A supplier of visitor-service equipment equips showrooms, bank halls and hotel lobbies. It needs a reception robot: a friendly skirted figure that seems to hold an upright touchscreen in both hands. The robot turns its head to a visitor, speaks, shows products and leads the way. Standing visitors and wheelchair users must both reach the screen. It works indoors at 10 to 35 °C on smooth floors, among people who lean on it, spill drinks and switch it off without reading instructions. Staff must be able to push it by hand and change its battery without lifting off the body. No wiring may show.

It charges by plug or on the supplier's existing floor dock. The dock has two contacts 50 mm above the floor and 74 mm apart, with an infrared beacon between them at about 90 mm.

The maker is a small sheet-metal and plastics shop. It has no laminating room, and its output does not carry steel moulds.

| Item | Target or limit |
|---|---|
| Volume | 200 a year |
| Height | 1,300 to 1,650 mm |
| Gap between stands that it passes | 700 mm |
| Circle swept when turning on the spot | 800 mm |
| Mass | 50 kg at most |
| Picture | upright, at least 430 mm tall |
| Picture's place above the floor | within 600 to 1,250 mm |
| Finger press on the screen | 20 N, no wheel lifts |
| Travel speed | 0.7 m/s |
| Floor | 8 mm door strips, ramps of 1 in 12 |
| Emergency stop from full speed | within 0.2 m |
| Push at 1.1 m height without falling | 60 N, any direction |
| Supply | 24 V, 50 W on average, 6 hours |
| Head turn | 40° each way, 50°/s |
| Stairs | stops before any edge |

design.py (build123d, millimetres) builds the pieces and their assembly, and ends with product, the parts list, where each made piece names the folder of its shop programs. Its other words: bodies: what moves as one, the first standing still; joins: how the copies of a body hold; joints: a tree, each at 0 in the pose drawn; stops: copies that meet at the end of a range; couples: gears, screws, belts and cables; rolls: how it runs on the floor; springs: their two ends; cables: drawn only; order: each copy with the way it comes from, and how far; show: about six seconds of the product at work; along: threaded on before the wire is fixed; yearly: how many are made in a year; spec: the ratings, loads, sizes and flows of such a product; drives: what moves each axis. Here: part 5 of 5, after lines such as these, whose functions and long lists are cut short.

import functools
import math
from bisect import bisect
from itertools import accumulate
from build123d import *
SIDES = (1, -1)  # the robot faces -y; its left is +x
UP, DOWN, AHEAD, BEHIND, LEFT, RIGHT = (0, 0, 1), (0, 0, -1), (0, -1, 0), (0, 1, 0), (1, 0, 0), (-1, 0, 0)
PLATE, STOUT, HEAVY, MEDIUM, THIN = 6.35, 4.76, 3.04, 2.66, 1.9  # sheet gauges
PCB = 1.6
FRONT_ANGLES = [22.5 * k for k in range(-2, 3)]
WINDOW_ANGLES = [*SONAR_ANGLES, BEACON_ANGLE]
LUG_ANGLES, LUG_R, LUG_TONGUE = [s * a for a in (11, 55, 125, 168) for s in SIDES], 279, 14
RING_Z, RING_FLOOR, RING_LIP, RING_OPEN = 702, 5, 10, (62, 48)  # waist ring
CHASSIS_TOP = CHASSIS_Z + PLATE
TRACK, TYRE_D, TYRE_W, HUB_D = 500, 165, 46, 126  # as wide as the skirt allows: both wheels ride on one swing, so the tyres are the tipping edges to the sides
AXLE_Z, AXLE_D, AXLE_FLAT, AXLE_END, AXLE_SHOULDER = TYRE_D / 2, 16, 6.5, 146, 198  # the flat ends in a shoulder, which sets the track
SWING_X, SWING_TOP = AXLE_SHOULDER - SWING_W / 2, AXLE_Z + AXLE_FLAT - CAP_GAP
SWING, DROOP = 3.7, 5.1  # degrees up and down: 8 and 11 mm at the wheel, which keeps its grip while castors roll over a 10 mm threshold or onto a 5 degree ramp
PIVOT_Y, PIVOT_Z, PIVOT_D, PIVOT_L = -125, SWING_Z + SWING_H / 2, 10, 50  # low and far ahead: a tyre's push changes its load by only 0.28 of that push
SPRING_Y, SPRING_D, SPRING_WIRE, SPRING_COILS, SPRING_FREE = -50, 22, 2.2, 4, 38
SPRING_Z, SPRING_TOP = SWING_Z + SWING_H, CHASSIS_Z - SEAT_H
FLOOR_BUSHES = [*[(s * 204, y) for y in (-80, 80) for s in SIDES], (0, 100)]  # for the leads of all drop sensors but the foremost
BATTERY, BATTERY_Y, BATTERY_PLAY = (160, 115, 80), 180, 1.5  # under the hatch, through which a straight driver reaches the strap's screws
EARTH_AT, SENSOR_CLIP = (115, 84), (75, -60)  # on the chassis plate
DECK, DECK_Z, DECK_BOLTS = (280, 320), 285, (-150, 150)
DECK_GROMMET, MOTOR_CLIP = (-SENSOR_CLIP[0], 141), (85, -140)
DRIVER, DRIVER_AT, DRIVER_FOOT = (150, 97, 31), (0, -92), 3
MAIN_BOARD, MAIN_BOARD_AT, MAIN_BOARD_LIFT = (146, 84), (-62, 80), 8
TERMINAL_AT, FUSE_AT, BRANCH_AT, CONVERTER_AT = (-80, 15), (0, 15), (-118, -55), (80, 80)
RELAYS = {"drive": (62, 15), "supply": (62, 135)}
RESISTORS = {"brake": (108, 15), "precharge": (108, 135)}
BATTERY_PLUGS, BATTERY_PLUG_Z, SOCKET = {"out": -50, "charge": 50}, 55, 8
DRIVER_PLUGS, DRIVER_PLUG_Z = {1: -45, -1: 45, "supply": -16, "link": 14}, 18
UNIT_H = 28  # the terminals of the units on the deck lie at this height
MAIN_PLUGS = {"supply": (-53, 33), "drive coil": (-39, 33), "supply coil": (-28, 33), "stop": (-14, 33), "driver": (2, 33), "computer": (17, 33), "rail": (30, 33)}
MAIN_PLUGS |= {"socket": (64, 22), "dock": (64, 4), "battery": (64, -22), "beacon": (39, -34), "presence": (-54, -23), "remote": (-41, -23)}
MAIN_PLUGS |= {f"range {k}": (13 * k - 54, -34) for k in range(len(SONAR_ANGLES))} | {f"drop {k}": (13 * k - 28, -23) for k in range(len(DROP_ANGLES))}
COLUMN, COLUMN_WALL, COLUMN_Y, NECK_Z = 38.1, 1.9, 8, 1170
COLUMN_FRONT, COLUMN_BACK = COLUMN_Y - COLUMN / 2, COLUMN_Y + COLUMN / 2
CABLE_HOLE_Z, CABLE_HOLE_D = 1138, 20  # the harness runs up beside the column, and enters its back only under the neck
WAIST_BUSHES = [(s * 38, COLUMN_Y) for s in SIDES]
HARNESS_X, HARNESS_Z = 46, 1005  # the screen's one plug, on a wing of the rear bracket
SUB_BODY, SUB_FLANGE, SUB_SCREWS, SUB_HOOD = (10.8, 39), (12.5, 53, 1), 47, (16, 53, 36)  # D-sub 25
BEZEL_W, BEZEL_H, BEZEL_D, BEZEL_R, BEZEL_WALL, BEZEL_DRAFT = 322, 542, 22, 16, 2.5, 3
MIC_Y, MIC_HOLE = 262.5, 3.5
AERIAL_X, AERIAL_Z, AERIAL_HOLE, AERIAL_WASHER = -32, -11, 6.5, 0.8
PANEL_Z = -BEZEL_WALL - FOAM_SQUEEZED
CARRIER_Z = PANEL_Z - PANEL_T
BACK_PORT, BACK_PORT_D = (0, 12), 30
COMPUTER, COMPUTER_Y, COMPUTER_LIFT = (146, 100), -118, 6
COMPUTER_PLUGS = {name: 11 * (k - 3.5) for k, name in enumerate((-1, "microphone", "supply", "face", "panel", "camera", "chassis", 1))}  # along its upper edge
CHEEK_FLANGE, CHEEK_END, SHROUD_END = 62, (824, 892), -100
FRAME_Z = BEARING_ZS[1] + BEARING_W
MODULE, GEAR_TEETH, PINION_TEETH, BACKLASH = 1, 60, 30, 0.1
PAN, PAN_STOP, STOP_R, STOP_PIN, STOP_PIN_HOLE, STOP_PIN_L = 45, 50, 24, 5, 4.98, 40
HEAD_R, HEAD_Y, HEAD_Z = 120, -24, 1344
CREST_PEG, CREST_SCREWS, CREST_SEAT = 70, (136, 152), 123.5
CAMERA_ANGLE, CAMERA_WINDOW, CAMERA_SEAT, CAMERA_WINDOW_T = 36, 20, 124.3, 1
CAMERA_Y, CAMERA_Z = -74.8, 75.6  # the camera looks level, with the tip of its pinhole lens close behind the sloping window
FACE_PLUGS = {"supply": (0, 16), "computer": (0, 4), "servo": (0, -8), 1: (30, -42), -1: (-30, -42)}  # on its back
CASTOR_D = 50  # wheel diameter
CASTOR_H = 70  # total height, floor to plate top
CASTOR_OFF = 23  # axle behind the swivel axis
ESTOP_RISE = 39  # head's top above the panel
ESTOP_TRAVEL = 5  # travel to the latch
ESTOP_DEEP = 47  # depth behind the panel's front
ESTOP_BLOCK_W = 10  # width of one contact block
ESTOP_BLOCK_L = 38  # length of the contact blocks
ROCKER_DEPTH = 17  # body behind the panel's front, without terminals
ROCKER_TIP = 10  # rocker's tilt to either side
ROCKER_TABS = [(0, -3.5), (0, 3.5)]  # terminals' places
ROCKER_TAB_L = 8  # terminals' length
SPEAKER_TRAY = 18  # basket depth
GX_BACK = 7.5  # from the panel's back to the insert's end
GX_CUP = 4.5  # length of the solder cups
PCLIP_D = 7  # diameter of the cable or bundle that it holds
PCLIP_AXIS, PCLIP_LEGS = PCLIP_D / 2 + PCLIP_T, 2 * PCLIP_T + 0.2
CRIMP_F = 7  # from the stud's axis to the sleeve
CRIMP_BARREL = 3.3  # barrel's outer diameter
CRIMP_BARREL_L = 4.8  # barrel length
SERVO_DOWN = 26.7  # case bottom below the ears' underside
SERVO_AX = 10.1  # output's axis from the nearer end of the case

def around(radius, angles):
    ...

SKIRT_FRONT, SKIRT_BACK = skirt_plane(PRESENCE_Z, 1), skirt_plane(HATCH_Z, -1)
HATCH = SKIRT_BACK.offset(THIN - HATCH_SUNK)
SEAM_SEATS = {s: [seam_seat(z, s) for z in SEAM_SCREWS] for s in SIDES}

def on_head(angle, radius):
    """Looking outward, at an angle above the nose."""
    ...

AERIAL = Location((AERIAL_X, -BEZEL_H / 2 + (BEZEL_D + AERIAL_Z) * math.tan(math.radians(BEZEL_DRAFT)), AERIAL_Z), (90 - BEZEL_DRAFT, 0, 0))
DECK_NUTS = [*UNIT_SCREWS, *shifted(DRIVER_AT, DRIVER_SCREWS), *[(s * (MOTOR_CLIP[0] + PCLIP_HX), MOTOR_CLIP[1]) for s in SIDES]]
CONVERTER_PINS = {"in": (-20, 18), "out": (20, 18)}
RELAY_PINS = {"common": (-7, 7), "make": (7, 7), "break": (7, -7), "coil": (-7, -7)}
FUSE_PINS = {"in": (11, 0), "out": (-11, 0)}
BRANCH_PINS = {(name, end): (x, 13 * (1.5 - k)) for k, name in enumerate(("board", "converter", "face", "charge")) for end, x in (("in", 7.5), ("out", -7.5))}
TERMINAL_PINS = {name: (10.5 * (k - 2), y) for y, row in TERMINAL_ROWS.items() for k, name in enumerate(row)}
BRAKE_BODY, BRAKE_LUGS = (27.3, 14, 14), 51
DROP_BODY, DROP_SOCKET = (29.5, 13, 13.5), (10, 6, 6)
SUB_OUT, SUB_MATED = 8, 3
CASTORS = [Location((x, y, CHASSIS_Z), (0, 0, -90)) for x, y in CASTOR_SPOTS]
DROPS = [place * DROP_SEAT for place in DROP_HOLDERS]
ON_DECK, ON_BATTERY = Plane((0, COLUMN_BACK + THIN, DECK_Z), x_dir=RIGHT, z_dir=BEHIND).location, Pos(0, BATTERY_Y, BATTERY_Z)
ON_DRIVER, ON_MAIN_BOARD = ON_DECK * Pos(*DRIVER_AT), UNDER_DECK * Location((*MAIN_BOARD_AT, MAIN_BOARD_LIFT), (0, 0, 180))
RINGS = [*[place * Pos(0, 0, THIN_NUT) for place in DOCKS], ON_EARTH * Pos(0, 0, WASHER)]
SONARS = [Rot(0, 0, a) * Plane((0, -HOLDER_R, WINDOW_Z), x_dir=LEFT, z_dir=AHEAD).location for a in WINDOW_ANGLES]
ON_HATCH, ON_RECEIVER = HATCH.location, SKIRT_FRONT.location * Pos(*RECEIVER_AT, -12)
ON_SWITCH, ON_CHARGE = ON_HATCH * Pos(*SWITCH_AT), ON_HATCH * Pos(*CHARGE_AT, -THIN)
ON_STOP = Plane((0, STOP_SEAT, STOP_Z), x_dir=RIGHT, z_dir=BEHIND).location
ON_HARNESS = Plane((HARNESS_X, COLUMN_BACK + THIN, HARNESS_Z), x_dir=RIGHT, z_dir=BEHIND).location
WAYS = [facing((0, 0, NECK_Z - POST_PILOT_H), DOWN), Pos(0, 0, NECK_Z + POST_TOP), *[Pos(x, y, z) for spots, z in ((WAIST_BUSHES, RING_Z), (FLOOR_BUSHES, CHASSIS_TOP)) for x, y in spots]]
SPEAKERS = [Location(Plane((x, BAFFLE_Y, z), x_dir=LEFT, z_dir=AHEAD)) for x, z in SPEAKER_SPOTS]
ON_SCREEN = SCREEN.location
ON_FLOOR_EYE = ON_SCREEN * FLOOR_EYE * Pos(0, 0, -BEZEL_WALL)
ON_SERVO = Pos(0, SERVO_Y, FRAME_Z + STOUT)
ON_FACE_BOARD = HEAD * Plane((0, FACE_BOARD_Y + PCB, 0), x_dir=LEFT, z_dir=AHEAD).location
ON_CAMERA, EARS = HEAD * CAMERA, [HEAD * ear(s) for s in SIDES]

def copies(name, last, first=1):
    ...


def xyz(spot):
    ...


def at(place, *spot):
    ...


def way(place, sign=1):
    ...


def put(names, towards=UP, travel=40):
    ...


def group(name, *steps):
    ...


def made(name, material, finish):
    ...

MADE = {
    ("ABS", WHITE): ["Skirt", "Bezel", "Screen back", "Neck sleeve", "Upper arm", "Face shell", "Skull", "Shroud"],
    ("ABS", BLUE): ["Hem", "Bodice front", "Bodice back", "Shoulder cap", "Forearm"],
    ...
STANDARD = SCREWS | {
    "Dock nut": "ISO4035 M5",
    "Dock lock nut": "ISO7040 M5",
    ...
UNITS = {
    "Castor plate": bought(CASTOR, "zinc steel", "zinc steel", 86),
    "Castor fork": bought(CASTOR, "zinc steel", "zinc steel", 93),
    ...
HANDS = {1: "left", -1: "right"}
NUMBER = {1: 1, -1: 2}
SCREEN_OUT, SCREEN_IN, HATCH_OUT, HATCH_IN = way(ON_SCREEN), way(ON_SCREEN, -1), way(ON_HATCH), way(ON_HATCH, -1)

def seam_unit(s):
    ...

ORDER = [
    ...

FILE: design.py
    group("rear bracket", "Rear bracket-1", put(copies("Bodice nut", 8, 5) + copies("Socket nut", 2), AHEAD, 10), put("Harness socket-1", BEHIND, 15), put(copies("Socket screw", 2), BEHIND, 10)),
    put("@rear bracket", BEHIND),
    put(copies("Bracket nut", 2), BEHIND, 12),
    group("neck post", "Neck post-1", put("Cable bush-1", DOWN, 15)),
    put("@neck post"),
    put(copies("Neck post screw", 4)),
    put("Neck sleeve-1", UP, 140),
    group("collar", "Collar-1", put(copies("Collar insert", 2), DOWN, 10)),
    put("@collar", UP, 160),
    put(copies("Collar screw", 2), DOWN, 15),
    group("bodice front", "Bodice front-1", *seam_unit(1), *seam_unit(-1)),
    put("@bodice front", AHEAD, 260),
    put(copies("Bodice screw", 4), AHEAD),
    group(
        "screen",
        "Bezel-1",
        put(copies("Bezel block", 8), SCREEN_IN),
        put(copies("Bezel insert", 8), SCREEN_IN, 10),
        put("Microphone-1", SCREEN_IN),
        put("Aerial washer-1", way(ON_SCREEN * AERIAL), 15),
        put("Aerial-1", way(ON_SCREEN * AERIAL), 15),
        put("Aerial nut-1", way(ON_SCREEN * AERIAL, -1), 10),
        put("Floor sensor-1", way(ON_FLOOR_EYE, -1), 10),
        put("Panel gasket-1", SCREEN_IN),
        group(
            "panel",
            "Panel carrier-1",
            put(copies("Mount standoff", 4) + copies("Computer standoff", 4), SCREEN_OUT, 30),
            put("Touch panel-1", SCREEN_OUT),
            put(copies("Panel screw", 4), SCREEN_IN),
            put("Computer-1", SCREEN_IN),
            put(copies("Computer screw", 4), SCREEN_IN),
        ),
        put("@panel", SCREEN_IN),
        put("Screen back-1", SCREEN_IN),
        put(copies("Screen back screw", 8), SCREEN_IN),
        put(["Left cheek-1", "Right cheek-1"], SCREEN_IN),
        put(copies("Screen mount screw", 4), SCREEN_IN, 20),  # tightened with two spare cheek bolts through both cheeks
        put("Shroud-1", BEHIND, 260),
        put(copies("Shroud screw", 2), SCREEN_IN, 10),
    ),
    put("@screen", AHEAD, 280),
    put(copies("Cheek spacer", 2), LEFT, 10),
    put(copies("Cheek bolt", 2), LEFT, 65),
    put(copies("Cheek spacer", 4, 3), RIGHT, 15),
    put(copies("Cheek washer", 2), RIGHT, 15),
    put(copies("Cheek nut", 2), RIGHT, 15),
    {"put": ["Harness plug-1"], "path": [[0, -10, 0], [30, 0, 0], [0, 120, 0]]},  # it hangs on the screen's leads, which pass the port; a hand brings it round the bracket's wing
    group("bodice back", "Bodice back-1", put(["Stop button body-1", "Stop button head-1"], BEHIND, 20), put("Stop button nut-1", AHEAD, 20), put("Stop button contacts-1", AHEAD, 20)),
    put("@bodice back", BEHIND, 90),
    put(copies("Bodice screw", 8, 5), BEHIND),
    *[put(f"Seam screw-{n}", way(seat), 15) for n, seat in enumerate(SEAM_SEATS[1] + SEAM_SEATS[-1], 1)],
    group(
        "hub",
        "Head hub-1",
        put(["Neck bearing inner-1", "Neck bearing outer-1"], DOWN, 15),
        put("Bearing spacer-1"),
        put(["Neck bearing inner-2", "Neck bearing outer-2"], UP, 15),
        put("Stop pin-1"),
    ),
    put("@hub", UP, 70),
    put("Circlip-1"),
    put("Head frame-1"),
    put(copies("Head frame screw", 4)),
    put(["Servo case-1", "Servo output-1"]),
    put(copies("Servo screw", 4)),
    put("Servo horn-1"),
    put("Horn screw-1"),
    put("Pinion-1"),
    put(copies("Pinion screw", 2)),
    put("Gear key-1", LEFT, 10),
    put("Neck gear-1"),
    put("Set screw-1", LEFT, 12),
    put("Cable bush-2", UP, 15),
    group("skull block", "Skull block-1", put(copies("Skull insert", 4), AHEAD, 10)),
    group("skull", "Skull-1", put("@skull block", AHEAD, 125), *[put(f"Ear bracket-{n}", AHEAD, 90) for n in (1, 2)]),
    put("@skull", BEHIND, 110),
    put(copies("Skull screw", 4), AHEAD, 12),
    group("camera", "Camera holder-1", put("Camera-1", way(ON_CAMERA, -1), 30), put(copies("Camera screw", 2), way(ON_CAMERA, -1), 10)),
    group(
        "face",
        "Face shell-1",
        put("@camera", BEHIND, 110),
        group("light box", "Light box-1", put([*copies("Eye lens", 2), "Mouth lens-1"], AHEAD, 30)),
        put("@light box", BEHIND, 120),
        put("Face board-1", BEHIND, 110),
        put(copies("Face board screw", 4), BEHIND, 15),
        *[put(f"Ear bracket-{n}", BEHIND, 90) for n in (3, 4)],
    ),
    put("@face", AHEAD, 120),
    *[put(names, (s, 0, 0), 25) for s, n in NUMBER.items() for names in (f"Ear board-{n}", f"Ear ring-{n}", copies("Ear screw", 4 * n, 4 * n - 3), f"Ear disc-{n}")],
    put("Crest-1", UP, 90),
    *[put(f"Crest screw-{n}", way(on_head(a, 1)), 15) for n, a in enumerate(CREST_SCREWS, 1)],
    put("Camera window-1", way(on_head(CAMERA_ANGLE, 1)), 10),
]


def joined(how, names, *hosts):
    """Each of the names with its host; the hosts share them out evenly."""
    return [[name, hosts[k * len(hosts) // len(names)], how] for k, name in enumerate(names)]


JOINS = [
    *joined("weld", ["Column foot-1", "Waist plate-1", "Neck plate-1", *copies("Column sleeve", 6), *copies("Cheek sleeve", 2)], "Column-1"),  # TIG, in a jig
    *joined("weld", [*copies("Arm flange", 2), "Bar saddle-1"], "Shoulder bar-1"),
    *joined("press", copies("Pivot bush", 4), *copies("Swing arm", 2)),
    *joined("press", copies("Board standoff", 4) + copies("Deck nut", len(DECK_NUTS)) + copies("Resistor nut", 4), "Deck-1"),
    *joined("press", copies("Bracket dowel", 4) + copies("Cable bush", len(WAYS), 5), "Chassis plate-1"),
    *joined("press", copies("Cable bush", 4, 3), "Waist plate-1"),
    *joined("press", copies("Speaker nut", 8), "Front bracket-1"),
    *joined("press", copies("Socket nut", 2), "Rear bracket-1"),
    *joined("press", copies("Bodice nut", 8), "Front bracket-1", "Rear bracket-1"),
    *joined("press", copies("Mount standoff", 4) + copies("Computer standoff", 4), "Panel carrier-1"),
    *joined("press", copies("Arm dowel", 2), *copies("Arm flange", 2)),
    *[[f"{name}-{n}", f"Arm core-{n}", "press"] for n in (1, 2) for name in ("Cap pin", "Elbow pin")],
    *joined("press", copies("Lug insert", len(LUG_ANGLES)), *copies("Hem lug", len(LUG_ANGLES))),
    *joined("press", copies("Hatch insert", 4), "Hatch frame-1"),
    *joined("press", copies("Seam insert", 6), "Left seam strip-1", "Right seam strip-1"),
    *joined("press", copies("Shoulder insert", 6), *copies("Shoulder cap", 2)),
    *joined("press", copies("Collar insert", 2), "Collar-1"),
    *joined("press", copies("Bezel insert", 8), *copies("Bezel block", 8)),
    *joined("press", copies("Skull insert", 4), "Skull block-1"),
    *joined("press", [*copies("Neck bearing outer", 2), "Stop pin-1"], "Head hub-1"),
    *joined("press", copies("Cable bush", 2), "Neck post-1"),
    *joined("glue", ["Waist ring-1", "Hatch frame-1", "Presence sensor-1", "Receiver window-1", *copies("Hem lug", len(LUG_ANGLES))], "Skirt-1"),
    *joined("glue", copies("Hem lug", len(LUG_ANGLES)) + copies("Sensor window", len(WINDOW_ANGLES)), "Hem-1"),
    *[[f"{name}-{n}", f"Arm core-{n}", "glue"] for n in (1, 2) for name in ("Shoulder cap", "Upper arm", "Forearm")],
    *joined("glue", copies("Upper arm", 2), *copies("Forearm", 2)),
    *joined("glue", ["Left seam strip-1", "Right seam strip-1"], "Bodice front-1"),
    *joined("glue", [*copies("Bezel block", 8), "Microphone-1", "Floor sensor-1", "Panel gasket-1"], "Bezel-1"),
    *joined("glue", [*copies("Eye lens", 2), "Mouth lens-1", "Light box-1", "Camera holder-1", *copies("Ear bracket", 4, 3)], "Face shell-1"),
    *joined("glue", [*copies("Eye lens", 2), "Mouth lens-1"], "Light box-1"),
    *joined("glue", ["Skull block-1", *copies("Ear bracket", 2)], "Skull-1"),
    ["Servo horn-1", "Servo output-1", "press"],  # it slides onto a 25 tooth spline and its screw holds it
    ["Charge socket insert-1", "Charge socket shell-1", "crimp"],
    ["Charge socket pins-1", "Charge socket insert-1", "press"],
    ["Remote receiver-1", "Receiver window-1", "glue"],
    ["Camera window-1", "Crest-1", "glue"],
    ["Battery pad-1", "Battery strap-1", "glue"],
    ["Hatch gasket-1", "Hatch frame-1", "glue"],
    ["Speaker gasket-1", "Front bracket-1", "glue"],
    *joined("snap", copies("Ear disc", 2), *copies("Ear ring", 2)),
    ["Main switch body-1", "Hatch-1", "snap"],
    ["Circlip-1", "Neck post-1", "snap"],
]
HEAD_COPIES = [
    *[f"{name}-1" for name in ("Head hub", "Stop pin", "Head frame", "Servo case", "Skull", "Skull block", "Face shell", "Light box", "Mouth lens", "Camera holder", "Camera", "Face board", "Crest", "Camera window")],
    *[copy for name in ("Neck bearing outer", "Eye lens", "Camera screw", "Ear board", "Ear ring", "Ear disc", "Crest screw") for copy in copies(name, 2)],
    *[copy for name in ("Head frame screw", "Servo screw", "Skull insert", "Skull screw", "Ear bracket", "Face board screw") for copy in copies(name, 4)],
    *copies("Ear screw", 8),
]


def lead(d, colour, corners, first=0, body="chassis", before="chassis"):
    """A cable round the corners, with bends of 3.5 d; it lies on before, and on body from the corner numbered first."""
    spots = [Vector(corner) for corner in corners]
    ways = [(b - a).normalized() for a, b in zip(spots, spots[1:])]
    owner = [before if k < first else body for k in range(len(spots))]
    through = [(owner[0], spots[0], ways[0])]
    for on, spot, come, go in zip(owner[1:], spots[1:], ways, ways[1:]):
        back = 3.5 * d * math.tan(math.radians(come.get_angle(go)) / 2)
        through += [(on, spot - come * back, come), (on, spot + go * back, go)] if back > 0.5 else [(on, spot, go)]
    through.append((owner[-1], spots[-1], ways[-1]))
    return {"d": d, "finish": f"{colour} plastic", "through": [[on, xyz(spot), xyz(along)] for on, spot, along in through]}


def on_deck(x, y, high):
    return at(ON_DECK, x, y, high)


def terminal(unit, spot, high, low=UNIT_H):
    """From a terminal of a unit on the deck, straight out to a height."""
    return [at(ON_DECK * Pos(*unit), *spot, z) for z in (low, high)]


def block(name, high):
    return terminal(TERMINAL_AT, TERMINAL_PINS[name], high)


def relay(which, name, high):
    return terminal(RELAYS[which], RELAY_PINS[name], high)


def branch(name, end, high):
    return terminal(BRANCH_AT, BRANCH_PINS[name, end], high)


def resistor(which, end, high):
    return terminal(RESISTORS[which], (end * (BRAKE_LUGS / 2 - 1.5), 0), high, BRAKE_BODY[2] / 2)


def main_plug(name, high, pin=0):
    return [at(ON_MAIN_BOARD * Pos(pin, 0), *MAIN_PLUGS[name], z) for z in (PCB + 1, high + THIN - MAIN_BOARD_LIFT)]


def battery_plug(name, shift, reach):
    return [at(ON_BATTERY, BATTERY_PLUGS[name] + shift, -BATTERY[1] / 2 - out, BATTERY_PLUG_Z) for out in (SOCKET, reach)]


def driver_plug(name, reach):
    return [at(ON_DRIVER, DRIVER_PLUGS[name], DRIVER[1] / 2 + out, DRIVER_PLUG_Z) for out in (SOCKET, reach)]


def ring_lead(place, reach):
    return [at(place, x, 0, CRIMP_BARREL / 2) for x in (CRIMP_F + CRIMP_BARREL_L - 0.8, reach)]


def motor_lead(s):
    """Out of the hollow axle, through its clip on the deck and round to the driver."""
    x, y = -s * MOTOR_CLIP[0], MOTOR_CLIP[1]
    axle = [(s * out, 0, AXLE_Z) for out in (TRACK / 2, AXLE_END, MOTOR_CLIP[0])]
    return [*axle, *[on_deck(x, y + up, PCLIP_AXIS) for up in (-28, 25)], on_deck(-s * 98, -60, DRIVER_PLUG_Z), on_deck(-s * 98, -9.5, DRIVER_PLUG_Z), *driver_plug(s, 34)[::-1]]


def through_deck(name, x, y):
    """From a plug of the chassis board through the deck's grommet, x and y off its middle."""
    return [*main_plug(name, 34 + 2 * y), *[on_deck(DECK_GROMMET[0] + x, DECK_GROMMET[1] + y, high) for high in (34 + 2 * y, -55 - y)]]


def to_the_front(name, x, y):
    """On through the clip on the chassis."""
    start = through_deck(name, x, y)
    return [*start, *[(start[-1].X, ahead, CHASSIS_TOP + PCLIP_AXIS + y) for ahead in (start[-1].Y, -125)]]


def to_the_back(name, x, y, pin=0):
    """From a plug of the chassis board down the deck's edge and past the battery, x and y off the bundle's middle."""
    plug, top = main_plug(name, 52 + 2 * y, pin)
    side, low = DECK[0] / 2 + 8 + x, CHASSIS_TOP + 14 - y
    return [plug, top, (side, top.Y, top.Z), (side, top.Y, low), (side, 200, low)]


def behind_battery(x, y):
    return [(across, BATTERY_Y + BATTERY[1] / 2 + 12 + y, CHASSIS_TOP + 14 - y) for across in (110, x)]

def drop_plug(place):
    return [at(place, 0, -DROP_BODY[1] / 2 - DROP_SOCKET[1] - out, DROP_SOCKET[2] / 2) for out in (10, 0)]


def through_floor(k, high=14):
    """From a height over the chassis, down a drop sensor's bush to its plug."""
    return [*[(*FLOOR_BUSHES[k - 1], z) for z in (CHASSIS_TOP + high, 44)], *drop_plug(DROPS[k])]


def behind(place, x, y, *depths):
    return [at(place, x, y, -depth) for depth in depths]


COMPUTER_Z = CARRIER_Z - COMPUTER_LIFT - PCB - 3.5


def computer_plug(name):
    return [at(ON_SCREEN, COMPUTER_PLUGS[name], COMPUTER_Y + COMPUTER[1] / 2 + out, COMPUTER_Z) for out in (0, 14)]


def from_the_rim(x, y, deep):
    """From inside the bezel's lower edge, along a slot in the carrier to the computer."""
    slot = CARRIER_Z - THIN / 2
    return [at(ON_SCREEN, x, *spot) for spot in ((y, -deep), (y, slot), (-196, slot), (-182, COMPUTER_Z), (COMPUTER_Y - COMPUTER[1] / 2, COMPUTER_Z))]


def out_of_screen(name, x, y):
    """From a plug of the computer through the port in the screen's back."""
    return [*computer_plug(name), at(ON_SCREEN, x, -20, -32), *behind(ON_SCREEN, x, BACK_PORT[1] + y, 32, 76)]


def to_harness(name, x, y):
    """On through the shroud and over the left cheek, into the plug's hood."""
    across, deep = HARNESS_LEADS[name]
    hood = [at(ON_HARNESS, across, -SUB_HOOD[1] / 2 - under, deep / 1.5 - SUB_HOOD[2] / 2 - SUB_OUT + SUB_MATED) for under in (30, 0)]
    return [*out_of_screen(name, x, y), (x, SHROUD_END, 900 + y), (x + 4, -62, 930 + y), *hood]


def from_harness(name, reach):
    return [at(ON_HARNESS, *HARNESS_LEADS[name], SUB_OUT + out) for out in (0, reach)]


def up_the_waist(side, x, y):
    return [(WAIST_BUSHES[NUMBER[side] - 1][0] + x, COLUMN_Y + y, z) for z in (RING_Z - 90, RING_Z + 50)]


def up_the_neck(x, y, z):
    """Through the grommet in the column's back, z off its middle."""
    return [(x, COLUMN_BACK + 24, CABLE_HOLE_Z + z), (x, y, CABLE_HOLE_Z + z), (x, y, FRAME_Z)]


def stop_lead(contact, end):
    """To one end of one of the stop button's two contacts."""
    x, y, high = 2 * contact, 2 * end, 70 + 2 * contact + 4 * end
    plug = main_plug("stop", high, 3.75 * contact + 1.25 * end)
    reach = ESTOP_BLOCK_L / 2 + 9 - 2 * contact
    block_end = [at(ON_STOP, across, end * up, 8 - ESTOP_DEEP) for across, up in ((30 + 2 * end - 4 * contact, reach), (contact * ESTOP_BLOCK_W / 2, reach), (contact * ESTOP_BLOCK_W / 2, 14))]
    return [*plug, on_deck(10 + x, 150 + y, high), *up_the_waist(-1, x, y), (x - 44, COLUMN_Y + y, 900), (block_end[0].X, block_end[0].Y, 950), *block_end]


def face_plug(name, reach):
    return behind(ON_FACE_BOARD, *FACE_PLUGS[name], 1, reach)


HARNESS_LEADS = {"camera": (2.5, 15), "face": (-2.5, 9), 1: (-2.5, 3), -1: (-2.5, -3), "chassis": (-2.5, -9), "supply": (2.5, -15)}  # their places on the socket's back
SENSOR_LEAD, BUNDLE = 2.2, around(2.3, range(0, 360, 60))
TO_CAMERA = [*from_harness("camera", 15), (43.5, 52, 1100), *up_the_neck(3, 3, 2.5)]
TO_FACE = [*from_harness("face", 21), (48.5, 58, 1095), (20, 60, 1120), *up_the_neck(-3, 3, 2.5)]
HEAD_SUPPLY = [*branch("face", "out", 70), on_deck(-100, 150, 70), *up_the_waist(1, 3.5, -2), (66, 6, 900), (68, 40, 990), (60, 46, 1090), *up_the_neck(0, -3, -3)]

# Rails
#   24 V, 15 A: battery, through the fuse and the main switch to the terminal block, in 2.5 mm2. Minus is tied to the frame by a screw of its own.
#     The thin leads to chassis board, converter and head, and the charge lead, each start at a 3 A branch fuse, which is fed in 1.5 mm2.
#   24 V drives, 13 A peak: terminal block, through two relays in series. Each coil hangs on its own contact of the stop button, and the driver's enable on one of them.
#     The second relay closes first and charges the rail through 47 ohm; the first then bridges that resistor. The chassis board watches the rail meanwhile, and so finds a welded contact.
#     The motors' brakes are held open from this rail, 0.25 A each, so they close at a stop and when the robot is switched off: 73 N, against the 40 N that a ramp of 1 in 12 asks.
#     The second relay then also lays 0.47 ohm across the rail, which the motors feed through the driver's diodes with up to 6 A, 50 N. From 0.7 m/s the robot stands within 0.15 m.
#   Charge, 2 A: socket or dock contacts, through a silicon diode each on the chassis board, to the pack's charge plug. Its minus meets no other net, so the pack's protection can cut it.
#     Both inputs are dead when free; the board reads them through optocouplers, and blocks travel while the socket is live.
#   12 V, 5 A: converter, for the computer, which feeds panel, camera, floor sensor, microphone and speakers.
#   5 V, 0.5 A: regulator on the chassis board, for its controller and sensors.
#   5 V, 3 A: converter on the face board, from the drives' rail, for servo and lamps.
# Loads
#   Hub motors, with Hall sensors, encoders and brakes: motor driver, one lead through each hollow axle. In travel they brake electrically.
#     It is set to 12 A in each winding, 8 N m, which at top speed takes 13 V, and so 6.5 A from the battery.
#   Head servo, with its potentiometer: face board, 2.7 A peak. Ear boards: face board.
#   Range, drop and presence sensors, dock and remote receivers, stop button, relay coils and the driver's serial link: chassis board.
#     The drop sensors warn 50 mm or more before a wheel reaches an edge, at any angle: enough for 0.3 m/s, and for 0.2 m/s backward.
#     The board allows more only while the computer reports that the floor sensor sees level floor.
#     A tilt sensor, soldered on the board, holds the robot to 0.2 m/s wherever the floor falls by more than 1 degree, so that it still stops within those 50 mm.
#   Chassis board and face board: RS-232 links to the computer, clocked by crystals. All that leaves the screen ends in one plug behind the bodice's back.
#   On each board, plugs that fit one another have the same pin-out: JST PH for the links and the rail's gauge, XH for sensors, coils, servo and ears, five-way XH for the stop button, VH for supply and charge.
#   There is no fan. To push the robot, the brakes' levers are thrown through the hatch.
# A sheathed lead is drawn to one terminal, though each of its cores has its own; ties, and the 200 mm of slack on which hatch, bodice back and face are laid aside, are left out
CABLES = [
    lead(3, "red", [*battery_plug("out", 3, 26), *terminal(FUSE_AT, FUSE_PINS["in"], 42.5)[::-1]]),
    lead(3, "red", [*terminal(FUSE_AT, FUSE_PINS["out"], 66), (30, 125, 215), *behind(ON_SWITCH, *ROCKER_TABS[0], 60, ROCKER_DEPTH + ROCKER_TAB_L)]),
    lead(3, "red", [*behind(ON_SWITCH, *ROCKER_TABS[1], ROCKER_DEPTH + ROCKER_TAB_L, 66), (66, 125, 222), *block("plus", 70)[::-1]]),
    lead(3, "black", [*battery_plug("out", -3, 22), (-53, 100.5, 175), (60, 104, 215), *block("minus", 66)[::-1]]),
    lead(2.4, "green", [*block("frame", 40), on_deck(-88, -60, 40), on_deck(-EARTH_AT[0], -150, 30), *ring_lead(RINGS[2], 28)[::-1]]),
    lead(3, "red", [*block("relay", 44), on_deck(25, 32, 44), on_deck(25, 142, 44), *relay("supply", "common", 44)[::-1]]),
    lead(3, "red", [*relay("supply", "make", 56), on_deck(80, 100, 56), *relay("drive", "make", 56)[::-1]]),
    lead(1.6, "red", [*relay("supply", "common", 34), on_deck(80, 156, 34), *resistor("precharge", 1, 34)[::-1]]),
    lead(1.6, "red", [*relay("supply", "make", 34), *resistor("precharge", -1, 34)[::-1]]),
    lead(3, "red", [*relay("drive", "common", 50), on_deck(-20, 27, 50), *block("switched", 50)[::-1]]),
    lead(2, "red", [*relay("drive", "break", 37), *resistor("brake", -1, 37)[::-1]]),
    lead(2, "black", [*resistor("brake", 1, 36), on_deck(110, -3, 36), on_deck(40, -3, 36), on_deck(25, 27, 36), on_deck(-66, 28, 36), *block("brake", 36)[::-1]]),
    lead(6, "black", [*block("driver", 61), on_deck(DRIVER_PLUGS["supply"], -14, 61), *driver_plug("supply", 29.5)[::-1]]),
    *[lead(5, "black", [*block(name, high), *branch(name, "in", high)[::-1]]) for name, high in (("board", 46), ("converter", 52), ("face", 58))],
    lead(5, "black", [*battery_plug("charge", 0, 30), (100, 84.5, 165), *branch("charge", "in", 50)[::-1]]),
    lead(4, "black", [*branch("charge", "out", 42), on_deck(-138, -45, 42), on_deck(-138, 75, 36), *main_plug("battery", 36)[::-1]]),
    lead(4, "black", [*branch("board", "out", 80), *main_plug("supply", 80)[::-1]]),
    lead(4, "black", [*branch("converter", "out", 86), *terminal(CONVERTER_AT, CONVERTER_PINS["in"], 86)[::-1]]),
    lead(1.6, "red", [*branch("face", "out", 34), on_deck(-133, -50, 34), on_deck(-133, 0, 34), *main_plug("rail", 34)[::-1]]),
    lead(3, "grey", [*main_plug("drive coil", 62), *relay("drive", "coil", 62)[::-1]]),
    lead(3, "grey", [*main_plug("supply coil", 56), *relay("supply", "coil", 56)[::-1]]),
    *[lead(1.6, "yellow", stop_lead(contact, end)) for contact in SIDES for end in SIDES],
    lead(4, "black", [*behind(ON_CHARGE, 0, 0, GX_BACK + GX_CUP, 50), (-10, 140, 205), (130, 125, 250), *main_plug("socket", 62)[::-1]]),
    *[lead(2.4, colour, [*to_the_back("dock", 4 * s, -4.5, 2 * s), *behind_battery(37 * s + 20, s - 4.5), (37 * s, 264, 95), *ring_lead(place, 44)[::-1]]) for place, s, colour in zip(RINGS, SIDES, ("red", "black"))],
    *[lead(PCLIP_D, "black", motor_lead(s), 2, before="swing") for s in SIDES],
    lead(3, "grey", [*driver_plug("link", 22), on_deck(DRIVER_PLUGS["link"], -21.5, 72), *main_plug("driver", 72)[::-1]]),
    *[lead(SENSOR_LEAD, "grey", [*to_the_front(f"range {k}", *BUNDLE[k]), *behind(SONARS[k], 0, 0, 32, SOCKET)]) for k in range(len(FRONT_ANGLES))],
    lead(SENSOR_LEAD, "grey", [*to_the_front("drop 0", *BUNDLE[5]), (60, -150, 62), (0, -185, 50), *drop_plug(DROPS[0])]),
    *[lead(SENSOR_LEAD, "grey", [*through_deck(f"drop {k}", 2.5 * s, 5), *through_floor(k, 50)]) for s, k in NUMBER.items()],
    lead(SENSOR_LEAD, "grey", [*to_the_back("range 5", 1.2, 4.5), *behind(SONARS[5], 0, 0, 19, SOCKET)]),
    lead(SENSOR_LEAD, "grey", [*to_the_back("range 6", -1.2, 2.3), *behind_battery(-70, 2.3), *behind(SONARS[6], 0, 0, 22, SOCKET)]),
    lead(SENSOR_LEAD, "grey", [*to_the_back("beacon", 1.2, 0), *behind_battery(30, 0), *behind(SONARS[7], 0, 0, 26, SOCKET)]),
    lead(SENSOR_LEAD, "grey", [*to_the_back("drop 3", 3.6, 2.3)[:-1], *through_floor(3)]),
    lead(SENSOR_LEAD, "grey", [*to_the_back("drop 4", -1.2, -2.3), *behind_battery(-112, -2.3), *through_floor(4)]),
    lead(SENSOR_LEAD, "grey", [*to_the_back("drop 5", -3.6, 0)[:-1], *through_floor(5)]),
    lead(SENSOR_LEAD, "grey", [*through_deck("presence", -5, 1.5), *behind(SKIRT_FRONT.location, 0, 0, 45, 6 + SOCKET)]),
    lead(SENSOR_LEAD, "grey", [*through_deck("remote", 5, 1.5), *behind(ON_RECEIVER, 0, 0, 35, SOCKET)]),
    lead(4, "black", [*terminal(CONVERTER_AT, CONVERTER_PINS["out"], 46), on_deck(90, 165, 46), on_deck(-30, 230, 22), *up_the_waist(1, -3, 0), (43.5, 20, 900), (43.5, 52, 955), *from_harness("supply", 15)[::-1]]),
    lead(3, "grey", [*main_plug("computer", 64), on_deck(-60, 150, 64), *up_the_waist(1, 2, 3.5), (48.5, 22, 895), (48.5, 58, 955), *from_harness("chassis", 21)[::-1]]),
    *[lead(d, colour, to_harness(name, x, y)) for name, d, colour, x, y in (("camera", 3.5, "black", 3, 5), ("face", 3, "grey", -3, 5), ("chassis", 3, "grey", 3, -2), ("supply", 4, "black", -3, -2), (1, 3, "white", 9, 2), (-1, 3, "white", -9, 2))],
    lead(4, "grey", [*computer_plug("panel"), *[at(ON_SCREEN, COMPUTER_PLUGS["panel"], y, CARRIER_Z - 6) for y in (-32, -17)]]),
    lead(1.5, "black", [*behind(ON_SCREEN, 0, MIC_Y, BEZEL_WALL + 2.7, THIN / 2 - CARRIER_Z), at(ON_SCREEN, 0, 185, CARRIER_Z - THIN / 2), at(ON_SCREEN, COMPUTER_PLUGS["microphone"], 130, COMPUTER_Z), computer_plug("microphone")[0]]),
    lead(1.1, "black", from_the_rim(AERIAL_X, -262.6, 11.5)),
    lead(1, "grey", from_the_rim(0, -264, 14)),
    *[
        lead(3, "white", [*from_harness(s, 13), (76, 50, HARNESS_Z + 3 * s), (76, -30, 966 + 4 * s), *[at(place, 0, y, -SPEAKER_TRAY - 1.25) for y in (4 * s - 60, -23)]])
        for s, place in zip(SIDES, SPEAKERS)
    ],
    lead(3.5, "black", [*TO_CAMERA, (3, 3, HEAD_Z + CAMERA_Z), *behind(ON_CAMERA, 0, 0, 35, 6)], len(TO_CAMERA), "head"),
    lead(3, "grey", [*TO_FACE, (-3, 3, 1348), *face_plug("computer", 35)[::-1]], len(TO_FACE), "head"),
    lead(4, "black", [*HEAD_SUPPLY, (0, -3, 1360), *face_plug("supply", 35)[::-1]], len(HEAD_SUPPLY), "head"),
    lead(3, "black", [*[at(ON_SERVO, x, y, 4 - SERVO_DOWN) for x, y in ((SERVO_AX, 0), (34, 0), (34, -29))], (34, -74, 1290), *face_plug("servo", 38)[::-1]], body="head"),
    *[
        lead(1.4, colour, [*behind(ON_FACE_BOARD * Pos(s * pin, 0), *FACE_PLUGS[s], 1, 26 - pin), *behind(place, pin, 0, 36 - pin, 1)], body="head")
        for s, place in zip(SIDES, EARS)
        for pin, colour in ((-1.25, "red"), (1.25, "black"))
    ],
]

product = {
    "name": "Reception robot with chest touchscreen",
    "yearly": 200,
    "pieces": {name: made(name, *kind) for kind, names in MADE.items() for name in names} | {name: {"bought": size} for name, size in STANDARD.items()} | UNITS,
    "bodies": {
        "chassis": ["Chassis plate-1"],
        "swing": ["Cross bar-1", *[copy for name, count in (("Swing arm", 2), ("Motor axle", 2), ("Axle cap", 2), ("Pivot bush", 4), ("Cross bar screw", 4), ("Axle screw", 8)) for copy in copies(name, count)]],
        **{f"{HANDS[s]} wheel": [f"Motor hub-{n}", f"Tyre-{n}"] for s, n in NUMBER.items()},
        **{f"castor {part} {n}": [f"Castor {part}-{n}"] for n in range(1, 5) for part in ("fork", "wheel")},
        "head": HEAD_COPIES,
        "pinion": ["Servo output-1", "Servo horn-1", "Horn screw-1", "Pinion-1", *copies("Pinion screw", 2)],
        "stop button": ["Stop button head-1"],
        "rocker": ["Main switch rocker-1"],
    },
    "joins": JOINS,
    "joints": [
        {"name": "swing", "type": "hinge", "on": "chassis", "moves": "swing", "at": [SWING_X, PIVOT_Y, PIVOT_Z], "axis": xyz(LEFT), "range": [-DROOP, SWING]},
        *[{"name": f"{HANDS[s]} wheel", "type": "hinge", "on": "swing", "moves": f"{HANDS[s]} wheel", "at": [s * TRACK / 2, 0, AXLE_Z], "axis": xyz(LEFT)} for s in SIDES],
        *[{"name": f"castor swivel {n}", "type": "hinge", "on": "chassis", "moves": f"castor fork {n}", "at": xyz(place.position), "axis": xyz(UP)} for n, place in enumerate(CASTORS, 1)],
        *[{"name": f"castor wheel {n}", "type": "hinge", "on": f"castor fork {n}", "moves": f"castor wheel {n}", "at": xyz(at(place, -CASTOR_OFF, 0, CASTOR_D / 2 - CASTOR_H)), "axis": xyz(LEFT)} for n, place in enumerate(CASTORS, 1)],
        {"name": "head pan", "type": "hinge", "on": "chassis", "moves": "head", "at": [0, 0, FRAME_Z], "axis": xyz(UP), "range": [-PAN, PAN]},
        {"name": "pinion", "type": "hinge", "on": "head", "moves": "pinion", "at": xyz(ON_SERVO.position), "axis": xyz(UP)},
        {"name": "stop button", "type": "slide", "on": "chassis", "moves": "stop button", "at": xyz(at(ON_STOP, 0, 0, ESTOP_RISE)), "axis": xyz(AHEAD), "range": [0, ESTOP_TRAVEL]},
        {"name": "main switch", "type": "hinge", "on": "chassis", "moves": "rocker", "at": xyz(ON_SWITCH.position), "axis": xyz(-HATCH.x_dir), "range": [0, 2 * ROCKER_TIP]},
    ],
    "stops": [{"joint": "swing", "at": end, "between": [f"Swing arm-{n}", other]} for s, n in NUMBER.items() for end, other in ((-DROOP, f"Stop washer-{n}"), (SWING, f"Spring cap-{n}"))],
    "couples": [{"follows": "pinion", "drive": "head pan", "ratio": GEAR_TEETH / PINION_TEETH, "between": ["Pinion-1", "Neck gear-1"]}],
    "springs": [{"copy": f"Wheel spring-{n}", "from": ["swing", [s * SWING_X, SPRING_Y, SPRING_Z]], "to": ["chassis", [s * SWING_X, SPRING_Y, SPRING_TOP]]} for s, n in NUMBER.items()],
    "rolls": {"along": xyz(AHEAD), "wheels": [[f"{HANDS[s]} wheel", f"Tyre-{n}"] for s, n in NUMBER.items()] + [[f"castor wheel {n}", f"Castor wheel-{n}"] for n in range(1, 5)]},
    "drives": [
        *[{"joint": f"{HANDS[s]} wheel", "by": [f"Motor axle-{n}", f"Motor hub-{n}"], "rated": 3, "peak": 8, "speed": 486, "brake": True} for s, n in NUMBER.items()],
        {"joint": "head pan", "by": ["Servo case-1", "Servo output-1"], "rated": 1.3, "peak": 3.8, "speed": 60, "brake": False},  # the servo stalls at 2.1 N m on 5 V, and is geared 2 to 1
    ],
    "cables": CABLES,
    "order": ORDER,
    "show": [
        {"light": True, "seconds": 0.6},
        {"move": {"roll": 500}, "seconds": 1.8},
        {"move": {"head pan": PAN}, "seconds": 1},
        {"move": {"head pan": -PAN}, "seconds": 1.6},
        {"move": {"head pan": 0, "roll": 750}, "seconds": 1.4},
    ],
    "spec": {
        "grams": 49000,
        "volts": 24,
        "watts": 50,
        "run_hours": 6,
        "loads": [{"on": "Touch panel-1", "newtons": 20, "way": SCREEN_IN, "at": xyz(at(ON_SCREEN, 0, 200, PANEL_Z))}],
    },
}
